Subject: Folding spraying quadcopter, 30 litres

We run a spraying service for growers on terraced and wet land where tractors cannot go. We need a four-rotor spraying drone that folds for transport. We would take 300 a year.

It has to carry 30 litres of water-based spray. It works from a landing deck 2.4 m square. Folded, with its rotors on, it must go into our vans: 950 x 950 mm on the floor and 900 mm high. Our permit is written for 29.6 kg ready to fly with battery and no liquid.

We already own the batteries: 14 cells, 51.8 V, 28 Ah, 173 x 344 x 110 mm and 8.6 kg. They are changed in the field without tools. Hover with a full tank should draw no more than 9 kW. For gusts we want total thrust of at least 1.4 times the full weight.

We stock flat-fan nozzles of size 110-02, which we run at 3 bar. A full tank should be sprayed out within six minutes.

One person folds and unfolds it by hand. An arm that is let go must not slam down, and a single slip of the hand must not release one. Pilots land hard, so it should take 4 g on level ground with a full tank and fly on.

It lives with dust, rain, spray drift and the garden hose, and the electronics must stay dry. Whatever touches the liquid must stand up to common crop chemicals.

We aim at 5,000 euros for parts and assembly, without the battery. Processes and suppliers are up to you.

---

**1. What a full tank asks of each rotor**

Metal plates and legs suit the price but add weight, and my estimate of the whole dry mass is 33.7 kg. I therefore size for 63.7 kg at take-off, not the permit's 59.6 kg. Hover then takes 63.7 x 9.81 / 4 = 156 N per rotor. I set full thrust at 255 N per rotor.

**2. Rotor size comes from the folded arm**

The 2.4 m deck would allow rotors of 1,165 mm with 70 mm between their tips. Folded down, such an arm would end 18 mm above the floor. With 41 inch rotors (1,040 mm) the motors stand 785 mm from the centre, the tips still clear by 70 mm, and the folded arm ends 106 mm up.

**3. Arms fold down, not round**

- Swung round in the level plane, an arm reaches 556 mm from its hinge, but the next hinge is only 430 mm away. The two collide.
- Folded down, the arms hang beside the tank. The hinge pin also lies under the arm, so thrust presses the hinge faces shut. Neither latch nor brake carries flight loads.

At full thrust the hinge sees 255 N x 0.481 m = 123 N m. Taken at the middle of the faces, 35 mm above the pin, that is 3.5 kN on a hardened 8 mm pin.

**4. An arm that neither falls nor slips open**

- **Brake.** The arm's weight gives about 14 N m when level. Disc springs, set to 2.75 kN, close the fork's play and press two friction linings with 2.5 kN: 2 x 2,500 N x 0.35 x 8.1 mm = 14 N m. Raising the arm by its motor takes about (14 + 14) / 0.48 = 58 N.
- **Latch.** Holding the arm up takes 14 N m / 66 mm = 212 N at the catch pin. A sprung plunger in the lever gives 400 N, and the pin ends 3 mm past centre. A 4 g landing asks 4 x 212 = 848 N, of which the brake takes about 212 N. The rest overcomes the plunger, and the hinge faces part by about 0.4 mm, until the index bolt's 4 mm pin meets the side of its 5 mm hole and takes a share. Whether lever, pins and index bolt bear that blow has still to be worked out; if not, they must be made stronger.
- **Second lock.** An index bolt snaps into the sleeve. Its knob must be pulled before the lever lifts.

**5. Arm stiffness against the rotor's beat**

Hover is about 2,600 rpm, or 43 Hz. A carbon tube of 40 x 32 mm, taken without the pod's stiffening over the 417 mm from sleeve to motor, has a tip stiffness of 3EI/L³ = 399 N/mm. With the whole arm's 3.15 kg at its tip it rings at 57 Hz. The same tube in aluminium gives 42 Hz, on top of hover, so carbon earns its price here. Hinges and body soften the arm further, which is a weak spot in the check.

**6. A shallow box for the body**

Two 2 mm plates of 7075 stand 46 mm apart and clamp the four hinge roots. At the inner root screws the moment is 255 N x 0.545 m = 139 N m, or 2.9 kN in each plate. Over a root's width less two screw holes, 74 mm², that is 39 MPa. Four bent webs close the sides. Carbon laminate would be lighter; lasered aluminium serves the price.

**7. Tank between the legs, battery on the tank**

Liquid and battery sit on the centreline, so trim hardly changes as the tank empties. A battery behind the tank, 300 mm aft, would move the dry centre of gravity by 8.6 x 300 / 33.7 = 77 mm. On top, it lifts over the tray's low lip and slides out to the rear once two straps and one plug are undone.

The tank is rotomoulded HDPE, 3 mm thick. Blow moulding needs a much dearer tool, which 300 a year do not repay. All fourteen threaded inserts are blind, so only the two mouths pierce the wall.

**8. Legs for hard landings**

At 4 g each skid end takes 63.7 x 9.81 x 4 / 4 = 625 N. Over 217 mm that bends a 24 x 2 mm tube to 193 MPa, so the skids are 7075, which yields at more than twice that. The legs, 24 x 1.5 mm in 6061, lean 20 degrees; at the braces this bends them to 625 N x 67 mm / 562 mm³ = 75 MPa.

**9. Eight nozzles in the downwash**

Thirty litres in six minutes is 5 L/min. A 110-02 nozzle gives about 0.79 L/min at 3 bar, so seven are the least. Two under each motor make eight and 6.3 L/min. The pump is rated at 8 L/min.

**10. Motors and current**

| Per rotor | Hover at 150 N | Full thrust | Available |
|---|---|---|---|
| Torque | 7 N m | 12 N m | 8 rated, 12 peak |
| Phase current, at 0.106 N m/A | 66 A | 113 A | 120 A controller |
| Current from the pack | 42 A | 107 A | plug 70 A, 140 A peak |

The motors drive directly, without gears. Each shaft runs in two 6001 bearings, and the lower one takes the thrust. Each blade pulls with 3.3 kN, shared between the hub and a plate above it.

Each rotor has its own 125 A fuse on the distribution board. Full thrust draws 107 A and never opens it, since the craft falls without that rotor. The pack's 250 A fuse alone would let a fault draw 250 / 107 = 2.3 times as much through one rotor's leads. A short of 1,000 A opens the rotor's fuse within 0.2 s, in which the 5.3 mm² leads warm by about 45 K.

When full thrust lasts beyond ten seconds, the speed controllers must throttle back to the motors' rated 8 N m and never cut out; they have yet to be set so. That leaves 150 x 8 / 7 = 171 N per rotor, 10% above the 156 N of hover.

**11. Leads and hoses past the hinge**

Supply and signal leads cross each hinge in a 16 mm conduit. Folding draws it 47 mm out of the arm, and a coil in the tube gives the length. Spray hoses run outside, under the arms. Foam, glands and bushes close the electronics bay, and a membrane vent lets it breathe.

**How the pieces are made**

- Plates, webs and tray: laser cut, with webs and tray bent. No tools to pay for.
- Hinge roots, sleeves, levers and propeller hubs: milled 7075, with bores and faces reached from few sides.
- Motor pods: one extruded section gives deck, barrel and clamp lugs; it is sawn, milled and bored.
- Canopy: vacuum formed, so it needs draft and an even wall.
- Skid tees and brace clamps: moulded glass-filled nylon; the tees' bores are drafted.
- Leg sockets and motor parts: turned, then milled where needed.
- Legs, braces and skids: sawn tube, drilled in jigs.
- Spray tees and bars: stainless 316, brazed.
- Bought: carbon tubes, stators, magnets, bearings, controllers, blades, nozzles, pump, valves, hoses, caps, electronics, foam saddles with straps, springs and screws.

**Assembly and service**

1. Bolt roots, pillars and distribution board to the lower plate.
2. Hang the two leg frames under it; add rails, skids and webs.
3. Build each arm complete with motor and drop; pin it on, set the brake, add the latch.
4. Plug in the leads; close the upper plate; fit electronics and canopy.
5. Slide the tank in from the nose; add pump, caps and hoses.
6. Strap in the battery and test without blades; fit the balanced propellers last.

Pulling the battery plug isolates everything. The strainer is reached after the tank has been run out through its cock.

Only friction holds the folded blades. For transport, a foam saddle with a strap ties each rotor's pair to its arm. The four saddles come with the craft and must be off before the battery is plugged in.

**Check against the brief**

The model that follows does not yet have the weight savings, the board copper and the stiffer arms called for here, nor does it show the foam saddles. Its release waits for the permit mass, the board, the stiffer arms and the other points left open below.

- 30 L: estimated at 32 L on level ground; to be tested by filling.
- 2.4 m deck: met, 2,150 mm over the blade tips.
- Folded size: met, 838 mm over the skid buffers, under 780 mm fore and aft, about 810 mm high over the raised latch levers.
- 29.6 kg: missed, estimated at 33.7 kg. Aluminium plates and legs are only part of it: they weigh about 2.2 kg together, so carbon there cannot save the 4.1 kg. A weight budget for every piece must find it, at a higher price; or can your permit be rewritten for 31.2 kg, the most that the 9 kW allow?
- 9 kW: missed. At 150 N per rotor it is 4 x 42 A x 51.8 V plus 0.3 kW = 9.0 kW; at 156 N it is about 9.5 kW. Even with a new permit, 2.5 kg must therefore come off: 4 x 150 / 9.81 - 30 = 31.2 kg dry. Whatever stiffer arms and board copper add must come off as well. The sum uses up all of the 9 kW, so hover at 61.2 kg has to be measured before the permit is rewritten.
- Thrust 1.4 times weight: calculated at 4 x 255 / 625 = 1.63 for ten seconds, with the motors at their peak torque; to be tested.
- Battery: met, its 344 mm fit between tray lips 346 mm apart, and it changes without tools.
- Six minutes: 4.8 minutes by the nozzles' rating; to be tested with the hoses' losses.
- Folding by hand, no slamming: to be tested. Brake and weight are about equal, so a level arm may creep down.
- Single slip: met, knob and lever are separate movements.
- 4 g landing: to be tested. The skids flex, and their tees, 5.7 mm above the ground, may touch it at about that load. Their sinking must first be calculated, rubber included; if they touch, the skids need thicker buffers. The latches' share is open too (section 4).
- Dust, hose and chemicals: to be tested. The motors are open, so how windings and magnets are sealed against water and spray must be settled first.
- 5,000 euros: not costed. Lasered plates, the vacuum-formed canopy and the rotomoulded tank serve it, but every piece and the assembly hours must be priced before release.

Other weak spots:

- The arms are estimated to swing sideways from 46 Hz, barely above hover, and to flap at 32 to 49 Hz, across it. Rotors are balanced to 20 g mm; a tap test must confirm the margins. Hinges and body must first be stiffened until the sideways swing, which unbalance drives, is well clear of hover; how far has to be worked out, and it costs weight. In flapping the estimates show no margin, and lifting 32 Hz past hover's 43 would take (43 / 32)² = 1.8 times the stiffness. Unbalance hardly drives that motion, but its shaking must be measured in hover, from full tank to empty. The tank is estimated to rock from 23 Hz up and may meet the rotors' 32 to 44 Hz as it empties; at which filling, and how much stiffer its mounts must be, is still to be calculated.
- The distribution board is rated for hover, not for lasting full thrust. Its copper must outlast the pack's 250 A fuse; how thick it must be and how it runs have still to be worked out.
- The pack sags by 5 V at 430 A, so a short beside the board could draw 58.8 V x 430 A / 5 V = 5.1 kA. That the rotors' fuses break this is to be tested.

design.py (build123d, millimetres) builds the pieces and their assembly, and ends with product, the parts list, where each made piece names the folder of its shop programs. Its other words: bodies: what moves as one, the first standing still; joins: how the copies of a body hold; joints: a tree, each at 0 in the pose drawn; stops: copies that meet at the end of a range; followers: pushed along until they touch; springs: their two ends; cables: drawn only; order: each copy with the way it comes from, and how far; show: about six seconds of the product at work; carries: the load of its use; yearly: how many are made in a year; spec: the ratings, loads, sizes and flows of such a product; drives: what moves each axis; tools: tool points with their payload; balances: it walks, flies, swims or balances; tolerances: datums, sizes and fits that matter, by piece. Part 1 of 4:

FILE: design.py
"""Folding agricultural spraying quadcopter with a 30 litre tank. The nose points to -y."""

import functools
import math
from collections import namedtuple

from build123d import *


def sin(degrees):
    return math.sin(math.radians(degrees))


def cos(degrees):
    return math.cos(math.radians(degrees))


def tan(degrees):
    return math.tan(math.radians(degrees))


# Threads and holes
PITCH = {3: 0.5, 4: 0.7, 5: 0.8, 6: 1, 8: 1.25, 10: 1, 16: 1.5}  # M10 and M16 are the fittings' fine threads
CLEAR = {3: 3.4, 4: 4.5, 5: 5.5}
LARGE_WASHER = (5.3, 15, 1.2)  # ISO 7093, M5
X, Y, Z = Vector(1, 0, 0), Vector(0, 1, 0), Vector(0, 0, 1)
SIDES = (-1, 1)
Hole = namedtuple("Hole", "at along d depth tap blind")


def plain(at, along, d, depth):
    return Hole(Vector(at), Vector(along), d, depth, False, False)


def tapped(at, along, m, depth, blind=False):
    return Hole(Vector(at), Vector(along), m, depth, True, blind)


def corners(x, y):
    return [(a * x, b * y) for a in SIDES for b in SIDES]


# Layout
ARM_Z = 694
ARM_ANGLES = {"front right": -45, "rear right": 45, "rear left": 135, "front left": 225}
ROTOR_ANGLES = {"front right": 38, "rear right": -50, "rear left": 36, "front left": -42}
CLOCKWISE = ("front right", "rear left")
HINGE_R = 304
MOTOR_R = 785

# Canopy, from its rim
CANOPY_Z = 666
CANOPY_WALL, CANOPY_BREAK = 2, 2
CANOPY_DRAFT = 3
CANOPY_SIDE = [(-180, -221, 61), (-55, -181, 68), (55, -181, 68), (180, -221, 61)]  # the rim's corners, and the skirt's height there
CROWN_FRONT = (66, -105, 124)
CROWN_REAR = (60, 92, 94)
ARM_NOTCH, ARM_NOTCH_R = (50, 52), 281
CAMERA_NOTCH = (108, 50.5)
AERIAL_NOTCH = (20, 12)
CANOPY_SCREW_Z = 24
NOSE_SCREW_X = 144
FLANK_SCREW_Y = 30
RECEIVER_Y = -18
RECEIVER_LEAD_D, RECEIVER_SCREW_X = 8, 16
SEAL_W, SEAL_T = 4.8, 5  # foam round the lower plate's edge, squeezed by a third against skirt and camera
TAPE_W, TAPE_T = 6, 1.5  # foam tape in the notches, squeezed to 1
FLAT_SEAL, FLAT_SEAL_FREE = 0.8, 1  # the gaskets under receiver and controller housings
RECEIVER_D = 64

PLATE_T = 2
PLATE_GAP = 46
LOWER_INSET, UPPER_INSET = 5.5, 8
LOWER_TOP = ARM_Z - PLATE_GAP / 2
LOWER_Z = LOWER_TOP - PLATE_T
SEAL_Z = LOWER_TOP - SEAL_T - 0.5  # the aerials' ears press into it from above
UPPER_Z = ARM_Z + PLATE_GAP / 2
UPPER_TOP = UPPER_Z + PLATE_T
WELL, WELL_R = (80, 100), 15
WINDOW_AT, WINDOW_D = 112, 50  # finger holes over the arms' plugs
PILLARS = corners(95, 45) + corners(45, 95)  # keep the plates from buckling inside the webs
PILLAR_D = 8
LEG_PILLAR_FLATS, LEG_PILLAR_STUD = 10, 10  # four hold each leg's socket and tie it to the upper plate
DECK = (110, 130)
DECK_POSTS = corners(47, 57)
STANDOFF_H = 12
DECK_Z = UPPER_TOP + STANDOFF_H
AERIAL_AT = (231, 120)
AERIAL_EAR_W = 16
AERIAL_HOLE = 6.5
GROMMET_AT, GROMMET_HOLE = (116, -40), 16
GROMMET_LEADS = [(-2.5, 0, 5), (2.5, -2.5, 2), (3, 2, 3)]  # x, y and diameter of the pump's supply, its speed signal and the meter's lead
SOCKET_AT, SOCKET_WINDOW, SOCKET_SCREW_Y = (-114, 0), (18, 38), 24
MANIFOLD_Y, MANIFOLD_SCREW_X = -108, 28
BAY_VENT_AT, BAY_VENT_HOLE = (0, 100), 32.5  # for an M32 membrane vent, through which the barometer follows the outside air within 0.5 s

# Canopy brackets and the camera's fixing
BRACKET_W, BRACKET_FOOT, BRACKET_RISE = 10, 18, 27
BRACKET_SCREW = 13
CAMERA = (106, 30, 51)
CAMERA_BACK_Y, CAMERA_Z = -154, 690
CAMERA_SCREW_X = 22
CAMERA_LEAD_Z, CAMERA_LEAD_HOLE = 702, 10

# Webs: four channels, screwed to both plates and by their tabs to the roots, close the centre body into a box
SIDE_WEB, END_WEB = 147, -CAMERA_BACK_Y  # their outer faces; the camera is screwed to the front one
WEB_T, WEB_FLANGE, WEB_FLANGE_L = 1.5, 19, 200
WEB_SCREW_IN, WEB_SCREWS = 12, (-92, -52, 52, 92)
CLINCH_HOLE = 5.4  # for an M4 self-clinching nut
TAB_H, TAB_END = 38, 233
TAB_SCREW_R, TAB_SCREW_Z = 226, 13
WEB_GROMMET_HOLE = 8
WEB_LEADS = [(0, 2, 2), (0, -1.2, 3)]  # y, z and diameter of the aerial's and the compass's lead

# Distribution board
BOARD, BOARD_CUT, BOARD_T = 120, 20, 2
BOARD_HOLE = 3.2
BOARD_POSTS = corners(18, 52)
BOARD_Z = LOWER_TOP + STANDOFF_H
OUTLET_R = 47
LUG_AT = (-48, 12)
OUTLET_PINS = (5, 18, 5.5)  # AS150U: from its back, pitch, hole
AUX_AT, AUX_PINS = (51, 12), (4, 5, 1.9)  # XT30PW
FUSE_R, FUSE = 14, (28, 12, 9)  # each rotor's fuse lies inside its outlet: where it starts; length, width, height
LUG_PINS = (4, 4, 1.85)  # to a side, pitch, hole

# Arm hinge, from the middle of its mating face; x runs outward
HINGE_W = 48
ROOT_L = 84
ROOT_WINDOW = (-50, 44, 30, 6)  # middle, length, height, corner
ROOT_SCREWS = [(x, y) for x in (-64, -36) for y in (-16, 16)]
ROOT_SLAB = (PLATE_GAP - ROOT_WINDOW[2]) / 2
ROOT_RELIEF = (-14, -16.5)
LEAD_BORE, LEAD_CHAMFER = 28, 1
CONDUIT_D, CONDUIT_SPAN = 16, (-19, 75)  # fast in the root's gland; its free end slides in the sleeve's guide
GLAND_SPAN, GUIDE_BORE = (-24, -10), CONDUIT_D + 2
SEAT_FLOOR, GUIDE_FLANGE = 13, (39.5, 1.5)  # the tube's end shuts the guide's flange in
GUIDE_SPAN = (1, SEAT_FLOOR + GUIDE_FLANGE[1])
CONDUIT_LEADS = [(-2.9, -1.3, 5), (2.9, -1.3, 5), (0, 3.4, 3)]  # y, z and diameter of minus, plus and bus
PIVOT_Z = -32
PIVOT_D = 8
KNUCKLE_R, KNUCKLE_W = 11, 22
HORN_BACK, HORN_BOTTOM = -23, -62  # the folded arm rests against a rubber pad on this horn
FOLD_PAD, FOLD_PAD_Z = (14, 20, 3), -54
BUSH_D, BUSH_L = 10, 10
SLEEVE_D, SLEEVE_L, SLEEVE_HEAD = 47, 64, 17
RIB_W, RIB_FILLET = 20, 5.5
PINCH_SPAN, PINCH_BOTTOM = (33, 60), -35
PINCH_X, PINCH_Z = (40, 54), -30
SPOT_D = 8
SLIT_W, SAW_D, SAW_Z, SAW_END = 1.5, 63, -49, 38
SLEEVE_LOCK_X = 27

# Hinge brake: disc springs on the pin draw the fork's cheeks onto two linings with 2.5 kN. That brakes with 14 N m, as much as the level arm's weight gives.
# Even at three quarters of it, an arm that is let go comes to rest short of its stop
LINING, LINING_GLUE = (8.2, 2 * KNUCKLE_R, 1.5), 0.05  # its thickness includes the glue line
FORK_GAP, FORK_W = KNUCKLE_W + 2 * LINING[2] + 0.04, 36
BRAKE_FACE_BAND = 0.02  # either way, on the knuckle's flanks and inside the fork: the fork has to slip on, and what play is left the springs have to close
FORK_TOP, FORK_SHOULDER, FORK_FLOOR = -16, -19, KNUCKLE_R + 0.5
BRAKE_DISC, BRAKE_STACK = (8.2, 18, 1), 4.25  # bore, outside, thickness; two nested pairs, 5 long when free
WASHER_M8, PIN_WASHER = (8.4, 16, 1.6), (6.4, 12, 1.6)  # ISO 7089
PIN_D, PIN_L, PIN_THREAD = PIVOT_D - 0.03, 41, (6, 10)
PIN_HEAD, PIN_FLATS = (12, 3), 10

# Latch: the lever turns on the root, and its sprung plunger pushes the sleeve's catch pin toward the root with 400 N, where the arm's weight asks 210.
# The pin ends 3 past centre, so that every pull shuts the lever harder. The plunger follows 0.5 of wear or tolerance with 250 N left, and its nut gives 0.3 more.
LEVER_X, LEVER_Z = -5, 31
CATCH_X, CATCH_Z = 44, 34
LATCH_HOLE, LATCH_PIN_D = 5, 4.97  # shoulder screws that slip into reamed holes
EAR_R, EAR_GAP = 5, 13
LEVER_NOSE, LEVER_KNEE, LEVER_TAIL, LEVER_LIFT, LEVER_W = -16, 94, 106, 4, 26
LEVER_UNDER, LEVER_T = CATCH_Z + EAR_R, 4
LEVER_CHEEK, CHEEK_END, CHEEK_LOW = 2.9, 17, 24.5
LEVER_STROKE = 40
LEVER_RING, LEVER_RING_SEAT = (5, 1.5), (8.6, 1.1)  # an O-ring rubs on the lever and keeps it raised
PLUNGER_Z, PLUNGER_THREAD, PLUNGER_CONE = 32, (4, 8), (6, 0.6)  # a flat in the middle of its head, and a ramp round it
LATCH_DISC, LATCH_DISCS, LATCH_STACK = (5.2, 12, 0.6), 6, 4.5  # 5.7 long when free
PLUNGER_DRAW, PLUNGER_GUIDE = 0.5, (9, 12.6, 12)  # the block that guides it: length, width, and twice its depth under the axis
SAFETY_X, SAFETY_THREAD = 10, (8, 0.75)  # a second lock: an index bolt in the lever snaps into a lug of the sleeve, and has to be pulled before the lever lifts
SAFETY_PIN_D, SAFETY_BITE, SAFETY_STROKE = 4, 3, 4
SAFETY_LUG, SAFETY_HOLE, SAFETY_RAMP = (10, 37), 5, 3  # the lug's length and top

# Arm tube: roll-wrapped carbon fibre, ground outside. Hover takes 32 to 44 turns a second. Unbalance swings the arms sideways, and they ring so from 46 Hz up.
# They flap at 32 to 49 Hz, which unbalance drives only weakly; each rotor is balanced to 20 g mm (ISO 21940, G 6.3). The tank rocks under the rotors from 23 Hz up.
TUBE_D, TUBE_WALL, TUBE_CHAMFER = 40, 4, 0.8
TUBE_SEAT = TUBE_D + 0.1
TUBE_STOP = GUIDE_SPAN[1]
TUBE_END = 45  # past the motor's axis
TUBE_L = MOTOR_R + TUBE_END - HINGE_R - TUBE_STOP
LOCK_HOLE = 4.2
WEEP_X, WEEP_D = 33, 3  # drains the folded arm through the pod's slit
LAMP_SCREW_X = 40
CLIP_X, CLIP_EYE_Z = -206, -35

# Pod, from where the motor's axis meets the arm's
POD_SPAN = (-201, 47)
POD_D, POD_BORE, POD_ROUGH_BORE = 45, TUBE_D + 0.05, 39.2  # extruded small and bored; the slit closes it by up to 0.34
POD_CLAMPS = [(-186, -133), (-48, POD_SPAN[1])]  # the tube lies bare between them
POD_DECK, POD_DECK_T, POD_W = 25, 4, 64
KEEL_W, KEEL_Z, KEEL_CUT = 28, -37, -23
KEEL_LUGS = [(-175, -133), (-38, 38)]
POD_PINCH_X, POD_PINCH_Z = (-165, -143, -28, 28), -31
POD_SCREW_Y = 27.5
POD_LOCK_X = -147
LEAD_X, LEAD_HOLE = -174, 16
RISING_LEADS = [(0, -3.7, 5), (0, 3.7, 5), (-5, 0, 3), (5, -1.2, 2), (5, 1.2, 2)]  # x, y and diameter of minus, plus, bus and the lamp's two leads
MOTOR_SCREWS = corners(18, POD_SCREW_Y)
ESC_SPAN, ESC_H, ESC_WALL = (-201, -58), 26, 2
ESC_SCREWS = [(x, y * POD_SCREW_Y) for x in (-193, -66) for y in SIDES]
ESC_BOSS = 13
ESC_FINS, FIN_PITCH, FIN_T, FIN_H, FIN_BEVEL = 14, 10, 3, 5, 4
ESC_MODULE = (-150, -76)
ESC_ROOF_SCREWS = [(sum(ESC_SPAN) / 2 + k * FIN_PITCH, s * 20) for k in (-1, 4) for s in SIDES]  # draw the module up against the fins
ESC_SIDE_SCREWS, ESC_SIDE_Z = (-130, -100), 18

# Motor, from the pod's deck
BASE_FOOT_D, BASE_D, BASE_H, BASE_FLOOR = 92, 110, 18, 5
BASE_RECESS = (42, 86)
BASE_VENT_D, BASE_VENT_R = 14, 32
PHASE_SLOT, PHASE_Z, PHASE_D, PHASE_PITCH = (22, 8), 9.5, 5, 7  # three 10 AWG leads side by side
PHASE_SPOT = (25, 11)
TOWER_D, TOWER_TOP = 36, 43
TOWER_PRESS, TOWER_BAND = 0.07, 33  # the stator is tight only below the upper bearing's seat
STATOR_D, STATOR_Z, STATOR_H, STATOR_TEETH = 100, 22, 22, 36
BEARING = (12, 28, 8)  # 6001-2RS
BEARING_Z = (8, TOWER_TOP - BEARING[2])
SPACER_D, SPACER_COLLAR = 16, (23.4, 3)  # the collar centres it between the bearings
WAVE_GAP, WAVE_FREE = 1.5, 1.8  # the upper bearing floats on a wave washer
BELL_D, BELL_Z, BELL_TOP, BELL_T = 112, 19, 51, 3
BELL_BORE, BELL_STEP = 108, 45
BOSS_D, BOSS_TOP = 46, 58  # the blades' screws end 1 above the bell
BELL_VENTS, BELL_VENT_H, BELL_VENT_D, BELL_VENT_R = 18, 2.5, 20, 60.5  # slots under the rim: how many, height, the saw and the circle of its centres
MAGNETS, MAGNET_H = 40, 25
SHAFT_SEAT, SHAFT_HEAD = 15, (20, 3)
SHAFT_END = BEARING_Z[0] + 0.5  # short of the bearing's face, so that the washer clamps the inner rings
HUB_SCREWS = [(16.5 * cos(a), 16.5 * sin(a)) for a in range(45, 360, 90)]

# Propeller, from the hub's underside
HUB_R, HUB_END_R, HUB_T = 23, 13, 10
BLADE_X = 38
BLADE_ROOT_T, WASHER_T = 9, 1
CUSHION_T, CUSHION_FREE = 1, 1.2  # a silicone washer sets the blade's friction
HUB_TOP = HUB_T + BLADE_ROOT_T + 2 * WASHER_T + CUSHION_T
HUB_RECESS = (19.5, 13, 6)  # in each flank: from the middle, from the underside, height
HUB_PAD = BLADE_X - HUB_END_R - 0.1
HUB_PLATE_T = 3
SHOULDER = (8, 20, 6, 11)  # diameter, length, thread, its length
# along the blade from its pivot: y and z of the leading edge, y and z of the trailing edge, thickness
BLADE_ROWS = [(16, 11, 0, -11, 0, 7), (30, 12, 0, -12, 0, 8), (50, 18, 2, -22, -5, 9), (80, 27, 6, -42, -16, 9), (115, 31, 7, -51, -22, 8),
              (180, 30, 6, -46, -15, 7), (260, 26, 5, -37, -8, 6), (350, 21, 2, -28, -6, 5), (430, 15, -1, -20, -6, 4), (468, 9, -3, -15, -6, 3),
              (482, 1, -4, -11, -5, 2)]

# Nozzle drop, from the top of its tee
DROP_D, DROP_WALL, DROP_L = 18, 1.5, 94
FOOT, FOOT_BOSS = (46, KEEL_W, 4), (24, 18)  # carries the drop; screwed to one jaw of the pod's clamp, so that the clamp closes freely
FOOT_SCREWS = [(s * 17, -7.5) for s in SIDES]
FOOT_BOLT_Z = -12
DROP_TOP = KEEL_Z - FOOT[2]
COLLAR_D, COLLAR_H = 21, 10
TEE_D, TEE_H, TEE_SPIGOT, TEE_BORE = 22, 43, 18, 9
BAR_D, BAR_WALL, BAR_Z, BAR_START = 14, 1, -14, 5
BAR_RUN, BAR_BEND, BAR_R, BAR_TAIL = 48, 14, 130, 28
INLET_Z = -32
NOZZLE_Y, NOZZLE_Z = 122, -35  # the nozzles of two folded arms stay 20 apart

# Landing gear; a leg is measured along itself from the skid's axis
LEAN = 20
TRACK, LEG_Y = 398, 92
LEG_D, BRACE_D, GEAR_WALL = 24, 20, 1.5
SKID_WALL = 2
BUFFER_D, BUFFER_L, BUFFER_END = 42, 42, 5
SKID_Z = BUFFER_D / 2
SKID_L = 650
BRACE_Z = 206
TEE_WALL, TEE_RUN, TEE_DRAFT, TEE_PLAY = 3, 54, 0.6, 0.3
TEE_BOLT_X, BOLT_SPAN, BOLT_BOSS = 18, 33, 10
CLAMP_GAP = 0.6
SKID_BRANCH = (LEG_D, 0, 16, 36, 50)  # tube, lean, then its floor, bolt and mouth
BRACE_BRANCH = (BRACE_D, LEAN, 21, 42, 56)
LEG_TOP = (LOWER_Z - SKID_Z) / cos(LEAN)
BRACE_AT = (BRACE_Z - SKID_Z) / cos(LEAN)
BRACE_L = 2 * (TRACK - BRACE_AT * sin(LEAN) - BRACE_BRANCH[2])
SOCKET_HEAD, SOCKET_D = (42, -19), BOLT_SPAN
SOCKET_FLOOR, SOCKET_BOLT, SOCKET_MOUTH = -23, -46, -62
SOCKET_SCREWS = corners(9, 9)
LEG_L = LEG_TOP + SOCKET_FLOOR - SKID_BRANCH[2]
CARRIER_D, CARRIER_TOP = LEG_D - 2 * GEAR_WALL - 0.4, 106  # holds the compass in the foot of the rear right leg, far from the heavy currents
CARRIER_KEY, CARRIER_STEP, CARRIER_FLAT = 60, 68, 1  # a screw through the leg keys it; above the step a flat bears the compass
COMPASS, COMPASS_AT, COMPASS_SCREW = (6, 14, 32), 88, 11
COMPASS_WAY, COMPASS_HOLE = 6, 8  # for its lead, in the socket and in the lower plate

# Tank, from its widest line. The rows give its flat faces, which lie TANK_R inside the skin.
TANK_Z, TANK_R, TANK_WALL = 419, 9, 3
TANK_ROWS = [(-151, 78, -100, 105, 26), (-94, 144, -172, 182, 60), (0, 214, -236, 240, 92), (112, 177, -188, 180, 55)]  # z, half width, front, back, corner
TANK_CORNER = 1.15
TROUGH = (128, 80, 35)  # half width, floor, lean of its sides
STRAP_Y, STRAP_W, STRAP_T = 80, 25, 1  # the battery's straps lie in the outer two channels
TROUGH_PANS = (120, 30, 7)  # cross channels that stiffen the floor and let the straps under the tray: half length, half width, depth
PUMP_BAY = (64, -72, -53)  # half width, back, roof
LEDGE = (172, -21)
TANK_TOP, TANK_BOTTOM = TROUGH[1] + TANK_R, TANK_ROWS[0][0] - TANK_R
NECK_D, NECK_L, NECK_TILT, NECK_MOUTH = 110, 200, 18, 90
NECK_AT = (0, -297, 156)
# The web joins the neck to the belly close under the roof, so that the belly's air leaves by the neck as it fills
NECK_WEB = [(-8, 40, 88), (75, 78, 78)]  # the corners of the web's flat faces: how far behind the neck's axis, half width, top
LIP_R = 5
SUMP_D, SUMP_Z, SUMP_MOUTH = 88, -187, 68
CAP_WALL, CAP_H, DRAIN_H = 3.5, 30, 20
CAP_PITCH, CAP_THREAD = 6, (3.8, 16.5)  # from the cap's floor: it comes off in two turns
FILLER_RING_L, DRAIN_RING_L, RING_WALL, RING_TONGUE = 28, 16, 9, 2  # threaded rings, spin-welded to the tank
RING_NOSE = (3.8, 1)  # a plain lead under the thread's root: how much less in radius, how long
CAP_RIBS, CAP_DRAFT = 24, 0.6
GASKET_T, GASKET_FREE, GASKET_W = 2.8, 4, 6.5  # closed-cell sponge, which 100 N squeeze by 30%
BREATHER_D, BREATHER_RECESS = 6, (17, 1)  # a duckbill lets air in; its umbrella lets it out at 10 mbar
VENT_R, VENT_D = 5.5, 2
OUTLET_BOSS = (22, 13)
FLOAT_X, FLOAT_D, FLOAT_SEAL_T, FLOAT_SEAL_FREE = -21.5, 14, 1.6, 2  # 3.5 clear of ring and strainer
INSERT_D, INSERT_L, INSERT_THREAD = 9, 12, 10  # over the knurl; heat-set in blind moulded sockets, so that the wall stays closed
INSERT_ROOT, INSERT_GROOVE, INSERT_PILOT = 8.7, (7.6, 4, 6.5), (8.4, 10.5)  # the knurl's root; the groove that takes the melt; the nose that finds the socket
INSERT_SOCKET = (INSERT_D - 0.4, INSERT_L + 1.5, 2)  # 0.4 under the knurl, 1.5 deeper than the insert, and its corner
INSERT_SLOT = (12, 6.5)  # in tray and rails: the moulding's sizes stray by 1%
FRONT_INSERT = (102, 62)  # spare ones beside the neck
TANK_BRACKET = (32, 16, 8)  # ring diameter, its height, the tongue's thickness
TONGUE_W, TANK_BOLT_X = 22, -61
RAIL = (24, 2 * LEG_Y + 24, 8)  # bears each ledge along its length
RAIL_BOLT_Y = 55
LEDGE_AT = (TRACK - LEDGE[0]) * sin(LEAN) + (TANK_Z + LEDGE[1] - SKID_Z) * cos(LEAN) - TANK_R
TRAY, TRAY_T = (214, 396), 2
TRAY_SCREWS = corners(96, 187)
LIP_W, LIP_H, LIP_RELIEF = 140, 12, 3  # locate the battery fore and aft
PAD, PAD_X = (30, 320, 2), 55
PUMP_Z = 308
PUMP_SCREWS = [(x * 39, y) for x in SIDES for y in (-146, -106)]
PUMP_FOOT, PUMP_FOOT_HOLE = TANK_Z + PUMP_BAY[2] - TANK_R, 6.5
PUMP_PORT = (100, -168, -16)
BATTERY = (173, 344, 110)
LIP_Y = BATTERY[1] / 2 + 1
FILTER_Z, METER_AT = 333, (244, 0, 182)
RISER_Y, RISER_CLIP_Z = -132, 490

# Hole lists
ROOT_HOLES = [tapped((x, y, s * PLATE_GAP / 2), -s * Z, 5, ROOT_SLAB) for s in SIDES for x, y in ROOT_SCREWS]
TAB_TAPS = [tapped((TAB_SCREW_R - HINGE_R, s * HINGE_W / 2, z * TAB_SCREW_Z), -s * Y, 4, 8, True) for s in SIDES for z in SIDES]
SLEEVE_HOLES = [*(plain((x, RIB_W / 2, PINCH_Z), -Y, CLEAR[4], RIB_W / 2) for x in PINCH_X),
                *(tapped((x, -SLIT_W / 2, PINCH_Z), -Y, 4, (RIB_W - SLIT_W) / 2) for x in PINCH_X),
                tapped((SLEEVE_LOCK_X, 0, HINGE_W / 2), -Z, 4, 4.2)]
PILLAR_HOLES = [tapped((0, 0, 0), Z, 4, 8, True), tapped((0, 0, PLATE_GAP), -Z, 4, 8, True)]
LEG_PILLAR_HOLES = [tapped((0, 0, PLATE_GAP), -Z, 5, 10, True)]
POD_ON_TUBE = TUBE_L - TUBE_END
TUBE_HOLES = [*(plain((x, 0, TUBE_D / 2), -Z, LOCK_HOLE, 6) for x in (SLEEVE_LOCK_X - TUBE_STOP, POD_ON_TUBE + POD_LOCK_X)),
              plain((POD_ON_TUBE + LEAD_X, 0, TUBE_D / 2), -Z, LEAD_HOLE, 8), plain((POD_ON_TUBE + WEEP_X, 0, -TUBE_D / 2), Z, WEEP_D, 6),
              plain((POD_ON_TUBE + LAMP_SCREW_X, TUBE_D / 2, 0), -Y, CLEAR[3], TUBE_D)]
POD_HOLES = [*(plain((x, y, POD_DECK), -Z, CLEAR[4], POD_DECK_T) for x, y in MOTOR_SCREWS + ESC_SCREWS),
             plain((LEAD_X, 0, POD_DECK), -Z, LEAD_HOLE, 9), tapped((POD_LOCK_X, 0, POD_DECK), -Z, 4, 5.2),
             *(plain((x, KEEL_W / 2, POD_PINCH_Z), -Y, CLEAR[4], KEEL_W / 2) for x in POD_PINCH_X),
             *(tapped((x, -SLIT_W / 2, POD_PINCH_Z), -Y, 4, (KEEL_W - SLIT_W) / 2) for x in POD_PINCH_X)]
POD_LAMP_HOLES = [plain((LAMP_SCREW_X, s * POD_D / 2, 0), -s * Y, CLEAR[3], 3) for s in SIDES]
FOOT_TAPS = [tapped((x, y, KEEL_Z), Z, 4, 8, True) for x, y in FOOT_SCREWS]
FOOT_HOLES = [*(plain((x, y, -FOOT[2]), Z, CLEAR[4], FOOT[2]) for x, y in FOOT_SCREWS), plain((0, FOOT_BOSS[0] / 2, FOOT_BOLT_Z), -Y, LOCK_HOLE, FOOT_BOSS[0])]
ESC_SIDE_HOLES = [plain((x, s * POD_W / 2, ESC_SIDE_Z), -s * Y, CLEAR[3], ESC_WALL) for x in ESC_SIDE_SCREWS for s in SIDES]
ESC_HOLES = [*(tapped((x, y, 0), Z, 4, 9, True) for x, y in ESC_SCREWS),
             *(plain((x, y, ESC_H), -Z, CLEAR[3], ESC_WALL) for x, y in ESC_ROOF_SCREWS)]
BASE_HOLES = [*(tapped((x, y, 0), Z, 4, BASE_FLOOR) for x, y in MOTOR_SCREWS), *(plain((0, s * BASE_VENT_R, 0), Z, BASE_VENT_D, BASE_FLOOR) for s in SIDES)]
BELL_HOLES = [tapped((x, y, BOSS_TOP), -Z, 4, BOSS_TOP - BELL_TOP + BELL_T) for x, y in HUB_SCREWS]
SHAFT_HOLES = [tapped((0, 0, SHAFT_END), Z, 8, 13, True)]
HUB_SEAT = HUB_TOP + HUB_PLATE_T - SHOULDER[1]  # the screw is tightened on its shoulder, which both hub and plate bear; a nut locks it
HUB_HOLES = [*(plain((x, y, HUB_TOP), -Z, CLEAR[4], HUB_TOP) for x, y in HUB_SCREWS), *(tapped((s * BLADE_X, 0, HUB_SEAT), -Z, SHOULDER[2], HUB_SEAT) for s in SIDES)]
DROP_HOLES = [plain((0, DROP_D / 2, DROP_L + FOOT[2] + FOOT_BOLT_Z), -Y, LOCK_HOLE, DROP_D), plain((DROP_D / 2, 0, COLLAR_H / 2), -X, LOCK_HOLE, 4)]
COLLAR_HOLES = [plain((COLLAR_D / 2, 0, COLLAR_H / 2), -X, LOCK_HOLE, 4)]
SPRAY_TEE_HOLES = [tapped((0, 0, -TEE_H), Z, 10, 6.5), tapped((-TEE_D / 2, 0, INLET_Z), X, 10, 15, True), tapped((DROP_D / 2 - DROP_WALL, 0, COLLAR_H / 2), -X, 4, 7, True)]
SOCKET_HOLES = [*(tapped(Vector(x, y).rotate(Axis.Y, LEAN), -Z.rotate(Axis.Y, LEAN), 5, 10, True) for x, y in SOCKET_SCREWS),
                plain((0, SOCKET_D / 2, SOCKET_BOLT), -Y, LOCK_HOLE, SOCKET_D), plain(Z * 2, -Z, COMPASS_WAY, 2 - SOCKET_FLOOR)]
LEG_HOLES = [plain((LEG_D / 2, 0, SKID_BRANCH[3]), -X, LOCK_HOLE, LEG_D),
             *(plain((0, LEG_D / 2, s), -Y, LOCK_HOLE, LEG_D) for s in (BRACE_AT - TEE_BOLT_X, LEG_TOP + SOCKET_BOLT)),
             plain((0, LEG_D / 2, LEDGE_AT - RAIL[2] - TANK_BRACKET[1] / 2), -Y, LOCK_HOLE, 4), plain((-LEG_D / 2, 0, CARRIER_KEY), X, CLEAR[3], 4)]
COMPASS_TAPS = [tapped((CARRIER_FLAT, 0, COMPASS_AT + s * COMPASS_SCREW), X, 3, 7, True) for s in SIDES]
CARRIER_HOLES = [plain((-CARRIER_D / 2, 0, SKID_BRANCH[3]), X, CLEAR[5], CARRIER_D), tapped((-CARRIER_D / 2, 0, CARRIER_KEY), X, 3, 12, True), *COMPASS_TAPS]
SKID_HOLES = [plain((LEG_D / 2, y - TEE_BOLT_X, 0), -X, LOCK_HOLE, LEG_D) for y in (-LEG_Y, LEG_Y)]
BRACE_HOLES = [plain((s * (BRACE_L / 2 + BRACE_BRANCH[2] - BRACE_BRANCH[3]), BRACE_D / 2, 0), -Y, LOCK_HOLE, BRACE_D) for s in SIDES]
CLAMP_X = TANK_BRACKET[0] / 2 + 4
TANK_BRACKET_HOLES = [plain((TANK_BOLT_X, 0, 0), -Z, CLEAR[5], TANK_BRACKET[2]), plain((CLAMP_X, RIB_W / 2, -TANK_BRACKET[1] / 2), -Y, CLEAR[5], RIB_W / 2),
                      tapped((CLAMP_X, -SLIT_W / 2, -TANK_BRACKET[1] / 2), -Y, 5, (RIB_W - SLIT_W) / 2),
                      tapped((0, TANK_BRACKET[0] / 2, -TANK_BRACKET[1] / 2), -Y, 4, 4.2)]  # its screw enters the leg, and sets height and turn
RAIL_HOLES = [tapped((0, s * LEG_Y, 0), Z, 5, RAIL[2]) for s in SIDES]
RAIL_SLOTS = [(0, s * RAIL_BOLT_Y) for s in SIDES]
DRAIN_HOLES = [tapped((0, 0, -CAP_WALL - OUTLET_BOSS[1]), Z, 16, CAP_WALL + OUTLET_BOSS[1]), plain((FLOAT_X, 0, -CAP_WALL), Z, 8.2, CAP_WALL)]
BRACKET_HOLES = [tapped(Vector(BRACKET_SCREW, 0, 0).rotate(Axis.Y, -CANOPY_DRAFT), Z.rotate(Axis.Y, -CANOPY_DRAFT), 4, 8, True),
                 tapped((0, 0, CANOPY_Z + CANOPY_SCREW_Z - LOWER_TOP), X, 4, 8, True)]


# Modelling aids
def facing(at, z, x=None):
    return Location(Plane(at, z_dir=z) if x is None else Plane(at, x, z))


def rod(at, along, d, length):
    return Solid.make_cylinder(d / 2, length, Plane(at, z_dir=along))


def block(x0, x1, y0, y1, z0, z1):
    return Solid.make_box(x1 - x0, y1 - y0, z1 - z0, Plane((x0, y0, z0)))


def outline(points):
    """A face from corners (x, y) or (x, y, radius)."""
    marks = []
    for before, here, after in zip(points[-1:] + points[:-1], points, points[1:] + points[:1]):
        p, r = Vector(here[:2]), here[2] if len(here) > 2 else 0
        u, v = (Vector(before[:2]) - p).normalized(), (Vector(after[:2]) - p).normalized()
        half = u.get_angle(v) / 2
        marks.append([p + u * (r / tan(half)), p + (u + v).normalized() * (r / sin(half) - r), p + v * (r / tan(half))] if r else [p])
    edges = []
    for mark, following in zip(marks, marks[1:] + marks[:1]):
        if len(mark) == 3:
            edges.append(Edge.make_three_point_arc(*mark))
        if (following[0] - mark[-1]).length > 1e-6:
            edges.append(Edge.make_line(mark[-1], following[0]))
    face = Face(Wire(edges))
    return face if face.normal_at().Z > 0 else -face


def across(points, y0, y1):
    """A side profile (x, z), drawn out from y0 to y1."""
    return Solid.extrude(Plane.XZ.offset(-y0) * outline(points), (0, y1 - y0, 0))


def turned(profile, at=Location()):
    """A solid of revolution from (radius, z)."""
    return at * Solid.revolve(Plane.XZ * outline(profile), 360, Axis.Z)


def oval(at, along, size, length):
    """A slot's room, or what fills it; its long side lies along y."""
    with BuildSketch(Plane(at, Y, along)) as face:
        SlotOverall(*size)
    return Solid.extrude(face.sketch.face(), Vector(along) * length)


def faceted(faces):
    return Solid(Shell([Face(Wire.make_polygon(face)) for face in faces]))


def drill(holes):
    """Cuts holes in the part that is being built. A blind thread's pilot runs three pitches deeper."""
    cuts = [rod(h.at, h.along, h.d, h.depth) for h in holes]
    cuts += [rod(h.at, h.along, h.d - PITCH[h.d], h.depth + 3 * PITCH[h.d]) for h in holes if h.blind]
    add(cuts, mode=Mode.SUBTRACT)


def pierce(points, d):
    with Locations(*points):
        Circle(d / 2, mode=Mode.SUBTRACT)


def flat(point):
    return point.X, point.Y


# Frames of the assemblies
ARMS = {name: Pos(0, 0, ARM_Z) * Rot(0, 0, angle) for name, angle in ARM_ANGLES.items()}
LEGS = [Rot(0, 0, turn) * Pos(TRACK, y, SKID_Z) * Rot(0, -LEAN, 0) for turn, y in ((0, -LEG_Y), (180, LEG_Y), (0, LEG_Y), (180, -LEG_Y))]  # the front pair first
NECK = Pos(NECK_AT) * Rot(NECK_TILT, 0, 0)


def spot(frame, *point):
    return (frame * Pos(*point)).position


def heading(frame, way):
    return spot(frame, way) - frame.position


RAILS = [leg * Pos(TANK_BOLT_X, LEG_Y, LEDGE_AT - RAIL[2]) for leg in (LEGS[0], LEGS[3])]
LEDGE_NUTS = [Pos(0, 0, -TANK_Z) * rail * facing((x, y, RAIL[2]), -Z) for rail in RAILS for x, y in RAIL_SLOTS]
TRAY_NUTS = [Pos(x, y, TANK_TOP) for x, y in TRAY_SCREWS]
PUMP_NUTS = [facing((x, y, PUMP_BAY[2] - TANK_R), -Z) for x, y in PUMP_SCREWS]
FRONT_FOOT, FRONT_TOP = (Vector(0, front, z) for z, _, front, _, _ in TANK_ROWS[2:])
FRONT_NUTS = [facing(FRONT_FOOT + (FRONT_TOP - FRONT_FOOT) * (FRONT_INSERT[1] / FRONT_TOP.Z), X.cross(FRONT_TOP - FRONT_FOOT), X) * Pos(s * FRONT_INSERT[0], 0, TANK_R) for s in SIDES]
INSERTS = LEDGE_NUTS + TRAY_NUTS + PUMP_NUTS + FRONT_NUTS
WEBS = {"Side web": [Pos(SIDE_WEB, 0, ARM_Z), Pos(-SIDE_WEB, 0, ARM_Z) * Rot(0, 180, 0)], "End web": [Pos(0, s * END_WEB, ARM_Z) * Rot(0, 0, s * 90) for s in SIDES]}
WEB_BOLTS = [flat(spot(web, -WEB_SCREW_IN, y, 0)) for pair in WEBS.values() for web in pair for y in WEB_SCREWS]
COMPASS_EXIT = flat(spot(LEGS[2], 0, 0, LEG_TOP))
TANK_MOUTHS = [plain(spot(NECK, 0, 0, -FILLER_RING_L), heading(NECK, -Z), NECK_MOUTH, 2 * TANK_WALL), plain(Z * (SUMP_Z + DRAIN_RING_L), Z, SUMP_MOUTH, 2 * TANK_WALL)]
ROOT_BOLTS = [flat(spot(arm, HINGE_R + x, y, 0)) for arm in ARMS.values() for x, y in ROOT_SCREWS]
LEG_BOLTS = [flat(spot(leg * Pos(0, 0, LEG_TOP), hole.at)) for leg in LEGS for hole in SOCKET_HOLES if hole.tap]
RIM = [Vector(p).rotate(Axis.Z, turn) for turn in range(0, 360, 90) for p in CANOPY_SIDE]


def rim(inset, k):
    """Corner k of the canopy's rim, moved in by inset."""
    a, b, c = (Vector(flat(RIM[i % len(RIM)])) for i in (k - 1, k, k + 1))
    m, n = Z.cross(b - a).normalized(), Z.cross(c - b).normalized()
    return b + (m + n) * (inset / (1 + m.dot(n)))


def skirt_seat(k, share):
    """Where a bracket stands on the lower plate, part of the way along face k of the skirt; x points inward and z leans with the skirt."""
    inset = CANOPY_WALL + (LOWER_TOP - CANOPY_Z) * tan(CANOPY_DRAFT)
    a, b = rim(inset, k), rim(inset, k + 1)
    return facing(a + (b - a) * share + Z * LOWER_TOP, Z, Z.cross(b - a)) * Rot(0, CANOPY_DRAFT, 0)


NOSE_SHARE = (NOSE_SCREW_X - CANOPY_SIDE[2][0]) / (CANOPY_SIDE[3][0] - CANOPY_SIDE[2][0])
BRACKET_SEATS = [*(skirt_seat(k + i, share) for k in (0, 8) for i, share in ((0, 1 - NOSE_SHARE), (2, NOSE_SHARE))),
                 *(skirt_seat(k, 0.5 + s * FLANK_SCREW_Y / (2 * CANOPY_SIDE[2][0])) for k in (5, 13) for s in SIDES)]
SKIRT_SCREW = BRACKET_HOLES[1]
CANOPY_HOLES = [plain(spot(seat, SKIRT_SCREW.at - SKIRT_SCREW.along * (CANOPY_WALL + 0.5)) - Z * CANOPY_Z, heading(seat, SKIRT_SCREW.along), CLEAR[4], CANOPY_WALL + 1) for seat in BRACKET_SEATS]
CROWN_SLOPE = math.degrees(math.atan2(CROWN_FRONT[2] - CROWN_REAR[2], CROWN_REAR[1] - CROWN_FRONT[1]))
RECEIVER = Pos(0, RECEIVER_Y, CROWN_FRONT[2] - (RECEIVER_Y - CROWN_FRONT[1]) * tan(CROWN_SLOPE)) * Rot(-CROWN_SLOPE, 0, 0)
CANOPY_HOLES.append(plain(spot(RECEIVER, 0, 0, 0.5), heading(RECEIVER, -Z), RECEIVER_LEAD_D, CANOPY_WALL + 1))
RECEIVER_TAPS = [tapped((s * RECEIVER_SCREW_X, 0, 0), Z, 3, 7) for s in SIDES]
CANOPY_HOLES += [plain(spot(RECEIVER, h.at.X, 0, 0.5), heading(RECEIVER, -Z), CLEAR[3], CANOPY_WALL + 1) for h in RECEIVER_TAPS]
BRACKET_BOLTS = [flat(spot(seat, BRACKET_HOLES[0].at)) for seat in BRACKET_SEATS]
MANIFOLD_BOLTS = [(s * MANIFOLD_SCREW_X, MANIFOLD_Y) for s in SIDES]
SOCKET_BOLTS = [(SOCKET_AT[0], SOCKET_AT[1] + s * SOCKET_SCREW_Y) for s in SIDES]


# Centre body
def plate_outline(inset, radius=3):
    return outline([(*flat(rim(inset, k)), radius) for k in range(len(RIM))])


def floor_outline(out=0):
    """The lower plate's edge, or what lies so far outside it. It keeps the same gap to the skirt and to the camera."""
    gap = LOWER_INSET - CANOPY_WALL - 0.1 - out
    with BuildSketch() as floor:
        add(plate_outline(LOWER_INSET - out))
        with Locations((0, CAMERA_BACK_Y + gap - CAMERA[1])):
            RectangleRounded(CAMERA[0] + 2 * gap, 2 * CAMERA[1], 1, mode=Mode.SUBTRACT)
    return floor.sketch


def make_lower_plate():
    with BuildPart() as plate:
        with BuildSketch():
            add(floor_outline())
            with Locations((0, AERIAL_AT[1])):
                SlotCenterToCenter(2 * AERIAL_AT[0], AERIAL_EAR_W)
            with Locations(SOCKET_AT):
                RectangleRounded(SOCKET_WINDOW[0] + 0.6, SOCKET_WINDOW[1] + 0.6, 1, mode=Mode.SUBTRACT)
            pierce(ROOT_BOLTS + LEG_BOLTS, CLEAR[5])
            pierce(BRACKET_BOLTS + WEB_BOLTS + MANIFOLD_BOLTS + PILLARS, CLEAR[4])
            pierce(BOARD_POSTS + SOCKET_BOLTS, CLEAR[3])
            pierce([(s * AERIAL_AT[0], AERIAL_AT[1]) for s in SIDES], AERIAL_HOLE)
            pierce([GROMMET_AT], GROMMET_HOLE)
            pierce([COMPASS_EXIT], COMPASS_HOLE)
            pierce([BAY_VENT_AT], BAY_VENT_HOLE)
        extrude(amount=PLATE_T)
    return plate.part


def make_upper_plate():
    with BuildPart() as plate:
        with BuildSketch():
            add(plate_outline(UPPER_INSET))
            RectangleRounded(*WELL, WELL_R, mode=Mode.SUBTRACT)
            with PolarLocations(WINDOW_AT, 4, 45):
                Circle(WINDOW_D / 2, mode=Mode.SUBTRACT)
            pierce(ROOT_BOLTS + LEG_BOLTS, CLEAR[5])
            pierce(PILLARS + WEB_BOLTS, CLEAR[4])
            pierce(DECK_POSTS, CLEAR[3])
        extrude(amount=PLATE_T)
    return plate.part


def make_plate_pillar():
    with BuildPart() as pillar:
        with BuildSketch():
            Circle(PILLAR_D / 2)
        extrude(amount=PLATE_GAP)
        drill(PILLAR_HOLES)
    return pillar.part


STUD_PROFILE = [(2, -LEG_PILLAR_STUD), (2.5, 0.5 - LEG_PILLAR_STUD), (2.5, 0)]


def make_leg_pillar():
    with BuildPart() as pillar:
        with BuildSketch():
            RegularPolygon(LEG_PILLAR_FLATS / 2, 6, major_radius=False)
        extrude(amount=PLATE_GAP)
        add(turned([(0, -LEG_PILLAR_STUD), *STUD_PROFILE, (0, 0)]))
        drill(LEG_PILLAR_HOLES)
    return pillar.part


def web_tab(face):
    """Where a web's inner face meets the flank of a root, and how far its tab runs on along that flank."""
    kink = face - WEB_T - HINGE_W / 2 / cos(45)
    return kink, TAB_END - (face - WEB_T + kink) * cos(45)


def plate_web(face, openings):
    """From the middle of its outer face; x points outward. The openings are (y, z, diameter)."""
    t, high, (kink, tab) = WEB_T, PLATE_GAP / 2, web_tab(face)
    tip, out = Vector(-t, kink) + Vector(tab, 0).rotate(Axis.Z, 45), Vector(t, 0).rotate(Axis.Z, -45)
    plan = [(-t, kink, 2 * t), (*flat(tip), 0), (*flat(tip + out), 0), (0, kink - t * tan(22.5), t)]
    channel = [(0, high, 2 * t), (-WEB_FLANGE, high, 0), (-WEB_FLANGE, high - t, 0), (-t, high - t, t)]
    screw = tip - Vector(TAB_END - TAB_SCREW_R, 0).rotate(Axis.Z, 45)
    with BuildPart() as web:
        with BuildSketch():
            add(outline(plan + [(x, -y, r) for x, y, r in plan[::-1]]))
        extrude(amount=TAB_H / 2, both=True)
        add(across(channel + [(x, -z, r) for x, z, r in channel[::-1]], -WEB_FLANGE_L / 2, WEB_FLANGE_L / 2))
        drill([*(plain((-WEB_SCREW_IN, y, high), -Z, CLINCH_HOLE, PLATE_GAP) for y in WEB_SCREWS), *(plain((0, y, z), -X, d, t) for y, z, d in openings),
               *(plain((screw.X, a * screw.Y, b * TAB_SCREW_Z), (out.X, a * out.Y, 0), CLEAR[4], t) for a in SIDES for b in SIDES)])
    return web.part


SIDE_OPENINGS = [(LEG_Y, 0, WEB_GROMMET_HOLE)]
END_OPENINGS = [(0, CAMERA_LEAD_Z - ARM_Z, CAMERA_LEAD_HOLE), *((s * CAMERA_SCREW_X, CAMERA_Z - ARM_Z, CLEAR[3]) for s in SIDES)]


def make_side_web():
    return plate_web(SIDE_WEB, SIDE_OPENINGS)


def make_end_web():
    return plate_web(END_WEB, END_OPENINGS)


def make_avionics_deck():
    with BuildPart() as deck:
        with BuildSketch():
            RectangleRounded(*DECK, 8)
            with Locations(*[(0, s * (DECK[1] / 2 - 14)) for s in SIDES]):
                SlotOverall(60, 12, mode=Mode.SUBTRACT)
            pierce(DECK_POSTS, CLEAR[3])
        extrude(amount=PLATE_T)
    return deck.part


def make_canopy_seal():
    """With the tape in the notches and the glands in the roots, it shuts board and avionics in between lower plate and canopy."""
    with BuildPart() as seal:
        with BuildSketch():
            add(floor_outline(SEAL_W))
            add(floor_outline(), mode=Mode.SUBTRACT)
            with PolarLocations(HINGE_R + HORN_BACK + 0.3 + SEAL_W / 2, 4, 45):
                Rectangle(SEAL_W, KNUCKLE_W + 1, mode=Mode.SUBTRACT)
            pierce([(s * (CAMERA[0] / 2 - 1.5), CAMERA_BACK_Y - 1.5) for s in SIDES], 2)
        extrude(amount=SEAL_T)
    return seal.part


def make_receiver_gasket():
    with BuildPart() as seal:
        with BuildSketch():
            Circle(RECEIVER_D / 2 - 1)
            Circle(RECEIVER_LEAD_D / 2, mode=Mode.SUBTRACT)
            pierce([flat(h.at) for h in RECEIVER_TAPS], CLEAR[3])
        extrude(amount=FLAT_SEAL_FREE)
    return seal.part


def canopy_body(wall=0, below=0):
    """The faceted outside, or what lies a wall inside it. The brow's edge is broken; the skirt runs on below the rim."""
    ring = lambda inset, drop: [rim(inset + (p.Z - drop) * tan(CANOPY_DRAFT), k) + Z * (p.Z - drop) for k, p in enumerate(RIM)]
    foot = [rim(wall - below * tan(CANOPY_DRAFT), k) - Z * below for k in range(len(RIM))]
    eave, brow = ring(wall, CANOPY_BREAK + 0.3 * wall), ring(CANOPY_BREAK + 0.65 * wall, 0.85 * wall - 1)
    crown = [Vector(s * x, y, z) + Vector(-s * 0.15, back, -1).rotate(Axis.X, -CROWN_SLOPE) * wall
             for (x, y, z), s, back in ((CROWN_FRONT, -1, 0.45), (CROWN_FRONT, 1, 0.45), (CROWN_REAR, 1, -0.1), (CROWN_REAR, -1, -0.1))]
    faces = [foot[::-1], crown]
    for k in range(len(RIM)):
        faces += [[foot[k - 1], foot[k], eave[k], eave[k - 1]], [eave[k - 1], eave[k], brow[k]], [eave[k - 1], brow[k], brow[k - 1]]]
    for side in range(4):
        a, b = crown[side], crown[(side + 1) % 4]
        p = [brow[(4 * side + i) % len(RIM)] for i in range(5)]
        middle = {1: [[p[1], p[2], a], [p[2], b, a]], 3: [[p[1], p[2], b], [p[1], b, a]]}.get(side, [[p[1], p[2], b, a]])
        faces += [[p[0], p[1], a], *middle, [p[2], p[3], b], [p[3], p[4], b]]
    return faceted(faces)


# where each notch crosses the skirt, the way out through it, its width and its height
CANOPY_NOTCHES = [*((Vector(ARM_NOTCH_R, 0).rotate(Axis.Z, a), X.rotate(Axis.Z, a), *ARM_NOTCH) for a in ARM_ANGLES.values()),
                  (Vector(0, CANOPY_SIDE[1][1] + 2), -Y, *CAMERA_NOTCH),
                  *((Vector(s * (AERIAL_AT[0] - 30), AERIAL_AT[1]), s * X, *AERIAL_NOTCH) for s in SIDES)]

def make_canopy():
    with BuildPart() as canopy:
        add(canopy_body())
        add(canopy_body(CANOPY_WALL, below=1), mode=Mode.SUBTRACT)
        for at, way, width, height in CANOPY_NOTCHES:
            add(facing(at, Z, way) * block(-10, 10, -width / 2, width / 2, -1, height), mode=Mode.SUBTRACT)
        drill(CANOPY_HOLES)
    return canopy.part


def make_canopy_bracket():
    """A piece of flat bar whose foot is sawn at the skirt's lean."""
    with BuildPart() as bracket:
        add(across([(0, 0), (BRACKET_FOOT, BRACKET_FOOT * tan(CANOPY_DRAFT)), (BRACKET_FOOT, BRACKET_RISE), (0, BRACKET_RISE)], -BRACKET_W / 2, BRACKET_W / 2))
        drill(BRACKET_HOLES)
    return bracket.part


BOARD_OUTLINE = [flat(Vector(BOARD / 2, s * (BOARD / 2 - BOARD_CUT)).rotate(Axis.Z, turn)) for turn in range(0, 360, 90) for s in SIDES]


def make_distribution_board():
    with BuildPart() as board:
        with BuildSketch():
            add(outline(BOARD_OUTLINE))
            pierce(BOARD_POSTS, BOARD_HOLE)
            pierce([Vector(OUTLET_R + OUTLET_PINS[0], s * OUTLET_PINS[1] / 2).rotate(Axis.Z, a) for a in ARM_ANGLES.values() for s in SIDES], OUTLET_PINS[2])
            pierce([(AUX_AT[0] - AUX_PINS[0], a * AUX_AT[1] + b * AUX_PINS[1] / 2) for a in SIDES for b in SIDES], AUX_PINS[2])
            with Locations(*[(LUG_AT[0], s * LUG_AT[1]) for s in SIDES]):
                with GridLocations(LUG_PINS[1], LUG_PINS[1], LUG_PINS[0], LUG_PINS[0]):
                    Circle(LUG_PINS[2] / 2, mode=Mode.SUBTRACT)
        extrude(amount=BOARD_T)
    return board.part


# Arm hinge
def lead_in(at, along, d, size=0.5):
    """The chamfer at a bore's mouth."""
    return Solid.make_cone(d / 2 + size, d / 2, size, Plane(at, z_dir=along))


HORN_FACE = -HINGE_W / 2 - PIVOT_Z - FOLD_PAD[2]


def make_hinge_root():
    half, top, lug_top = HINGE_W / 2, PLATE_GAP / 2, LEVER_Z + EAR_R
    with BuildPart() as root:
        add(across([(-ROOT_L, -top), (ROOT_RELIEF[0], -top), (*ROOT_RELIEF, 3.5), (0, ROOT_RELIEF[1]), (0, top), (-ROOT_L, top)], -half, half))
        with BuildSketch(Plane.XZ) as knuckle:
            add(outline([(HORN_BACK - 4, FORK_TOP + 1), (HORN_BACK - 4, -top), (HORN_BACK, -top, 3.5), (HORN_BACK, PIVOT_Z, 20), (HORN_FACE - 10, HORN_BOTTOM, 3),
                         (HORN_FACE, HORN_BOTTOM), (HORN_FACE, PIVOT_Z), (0, PIVOT_Z), (0, FORK_TOP + 1)]))
            with Locations((0, PIVOT_Z)):
                Circle(KNUCKLE_R)
            fillet([v for v in knuckle.vertices() if abs(math.hypot(v.X, v.Y - PIVOT_Z) - KNUCKLE_R) < 0.01 and v.X < HORN_FACE + 0.01], 3.5)
        extrude(amount=KNUCKLE_W / 2, both=True)
        back = LEVER_X - EAR_R
        add(across([(back - 6, top - 1), (back - 6, top), (back, top, 3.5), (back, lug_top, EAR_R), (0, lug_top, EAR_R), (0, top - 1)], -RIB_W / 2, RIB_W / 2))
        with BuildSketch(Plane.XZ):
            with Locations((ROOT_WINDOW[0], 0)):
                RectangleRounded(*ROOT_WINDOW[1:])
        extrude(amount=HINGE_W, both=True, mode=Mode.SUBTRACT)
        add([rod(X, -X, LEAD_BORE, ROOT_L + 2), rod((0, half, PIVOT_Z), -Y, BUSH_D, HINGE_W), rod((LEVER_X, half, LEVER_Z), -Y, LATCH_HOLE, HINGE_W),
             rod((LEVER_X, RIB_W / 2, LEVER_Z), -Y, *LEVER_RING_SEAT), lead_in((0, 0, 0), -X, LEAD_BORE, LEAD_CHAMFER),
             *(lead_in((0, s * KNUCKLE_W / 2, PIVOT_Z), -s * Y, BUSH_D) for s in SIDES)], mode=Mode.SUBTRACT)
        drill(ROOT_HOLES + TAB_TAPS)
    return root.part


def make_fold_pad():
    with BuildPart() as pad:
        with BuildSketch():
            RectangleRounded(*FOLD_PAD[:2], 1)
        extrude(amount=FOLD_PAD[2])
    return pad.part


GUIDE_R_OUT = LEAD_BORE / 2 - 0.1
GUIDE_L = GUIDE_SPAN[1] - GUIDE_SPAN[0]
GUIDE_MOUTH = [(GUIDE_R_OUT - 1.5, 0), (GUIDE_BORE / 2 + 1.5, -1.5), (GUIDE_BORE / 2, -5), (GUIDE_BORE / 2, -GUIDE_L)]
GUIDE_OUTSIDE = [(GUIDE_R_OUT - 0.5, 0), (GUIDE_R_OUT, -0.5), (GUIDE_R_OUT, GUIDE_FLANGE[1] - GUIDE_L), (GUIDE_FLANGE[0] / 2, GUIDE_FLANGE[1] - GUIDE_L), (GUIDE_FLANGE[0] / 2, -GUIDE_L)]


def make_conduit_guide():
    """A bell mouth, over which the conduit slides as the arm folds."""
    with BuildPart() as guide:
        add(turned(GUIDE_MOUTH + GUIDE_OUTSIDE[::-1]))
    return guide.part


def make_hinge_sleeve():
    half, low, rib, (lug_l, lug_top) = HINGE_W / 2, PIVOT_Z - KNUCKLE_R, RIB_W / 2, SAFETY_LUG
    with BuildPart() as sleeve:
        with BuildSketch(Plane.YZ.offset(SLEEVE_HEAD)) as barrel:
            Circle(SLEEVE_D / 2)
            with Locations((0, (LEVER_UNDER + PINCH_BOTTOM) / 2)):
                Rectangle(RIB_W, LEVER_UNDER - PINCH_BOTTOM)
            fillet([v for v in barrel.vertices() if abs(abs(v.X) - rib) < 0.01 and abs(v.Y) < half], RIB_FILLET)
        extrude(amount=SLEEVE_L - SLEEVE_HEAD)
        head = [(FORK_W / 2, low, 0), (FORK_W / 2, FORK_SHOULDER, 3.5), (half, FORK_SHOULDER, 0), (half, half, 10), (rib, half, 0), (rib, LEVER_UNDER, 0)]
        with BuildSketch(Plane.YZ.offset(-KNUCKLE_R)):
            add(outline(head + [(-y, z, r) for y, z, r in head[::-1]]))
        extrude(amount=SLEEVE_HEAD + KNUCKLE_R)
        fork = [(0, PIVOT_Z + KNUCKLE_R, 3.5), (-KNUCKLE_R, PIVOT_Z + KNUCKLE_R, KNUCKLE_R - 3.5), (-KNUCKLE_R, low, KNUCKLE_R), (KNUCKLE_R, low, KNUCKLE_R), (KNUCKLE_R, -half, 3.5)]
        pinch = [(PINCH_SPAN[0], -half, 3.5), (PINCH_SPAN[0], PINCH_BOTTOM, 3), (PINCH_SPAN[1], PINCH_BOTTOM, 3), (PINCH_SPAN[1], -half, 3.5)]
        ears = [(CATCH_X + 8, half, 3.5), (CATCH_X + 6, LEVER_UNDER, 3), (CATCH_X - 6, LEVER_UNDER, 3), (CATCH_X - 9, half, 3.5)]
        lug = [(SAFETY_X + lug_l / 2, half, 3.5), (SAFETY_X + lug_l / 2, lug_top, 2), (SAFETY_X - lug_l / 2, lug_top, 2), (SAFETY_X - lug_l / 2, half, 3.5)]
        add(across([(0, half), *fork, *pinch, (SLEEVE_L, -half), (SLEEVE_L, half), *ears, *lug], -HINGE_W, HINGE_W), mode=Mode.INTERSECT)
        with BuildSketch(Plane.YZ.offset(FORK_FLOOR)):
            add(outline([(-FORK_GAP / 2, low - 5), (FORK_GAP / 2, low - 5), (FORK_GAP / 2, FORK_TOP, 3.5), (-FORK_GAP / 2, FORK_TOP, 3.5)]))
        extrude(amount=-3 * KNUCKLE_R, mode=Mode.SUBTRACT)
        with BuildSketch(Plane.YZ):
            add(outline([(rib - SAFETY_RAMP, lug_top), (rib, lug_top - SAFETY_RAMP), (rib, lug_top)]))
        extrude(amount=SLEEVE_HEAD, mode=Mode.SUBTRACT)
        add(block(SLEEVE_LOCK_X, SLEEVE_L + 1, -EAR_GAP / 2, EAR_GAP / 2, half, LEVER_UNDER + 1), mode=Mode.SUBTRACT)
        add([rod(-X, X, LEAD_BORE, SLEEVE_L), lead_in((0, 0, 0), X, LEAD_BORE), rod(X * SEAT_FLOOR, X, TUBE_SEAT, SLEEVE_L), lead_in(X * SLEEVE_L, -X, TUBE_SEAT),
             rod((0, half, PIVOT_Z), -Y, PIVOT_D, HINGE_W), lead_in((0, FORK_W / 2, PIVOT_Z), -Y, PIVOT_D),
             rod((CATCH_X, half, CATCH_Z), -Y, LATCH_HOLE, HINGE_W), rod((SAFETY_X, half, LEVER_Z), -Y, SAFETY_HOLE, HINGE_W),
             *(rod((x, rib, PINCH_Z), Y, SPOT_D, 10) for x in PINCH_X)], mode=Mode.SUBTRACT)
        drill(SLEEVE_HOLES)
        with BuildSketch(Plane.XZ):
            SlotCenterPoint((SAW_END + SAW_D / 2, SAW_Z), (SAW_END, SAW_Z), SAW_D)
        extrude(amount=SLIT_W / 2, both=True, mode=Mode.SUBTRACT)
    return sleeve.part


PLUNGER_X = CATCH_X + LATCH_PIN_D / 2 + PIN_HEAD[1]  # the back of its head
GUIDE_BLOCK = (PLUNGER_X + LATCH_STACK, PLUNGER_X + LATCH_STACK + PLUNGER_GUIDE[0])
HEEL_Z = LEVER_Z - (LEVER_Z - PLATE_GAP / 2 - (LEVER_X - LEVER_NOSE) * sin(LEVER_STROKE)) / cos(LEVER_STROKE)  # meets the root at the end of the stroke
LEVER_PLAN = [(LEVER_NOSE, -LEVER_W / 2), (LEVER_TAIL - 32, -LEVER_W / 2, 10), (LEVER_TAIL, -9, 5), (LEVER_TAIL, 9, 5), (LEVER_TAIL - 32, LEVER_W / 2, 10), (LEVER_NOSE, LEVER_W / 2)]
LEVER_SIDE = [(LEVER_NOSE, HEEL_Z), (LEVER_X - 2, CHEEK_LOW, 6), (CHEEK_END, CHEEK_LOW, 5), (CHEEK_END, LEVER_UNDER, 3.5),
              (LEVER_KNEE, LEVER_UNDER, 10), (LEVER_TAIL, LEVER_UNDER + LEVER_LIFT + 1), (LEVER_TAIL, LEVER_UNDER + LEVER_T + LEVER_LIFT),
              (LEVER_KNEE, LEVER_UNDER + LEVER_T, 10), (LEVER_NOSE, LEVER_UNDER + LEVER_T, 4)]
LEVER_GAP = LEVER_W - 2 * LEVER_CHEEK
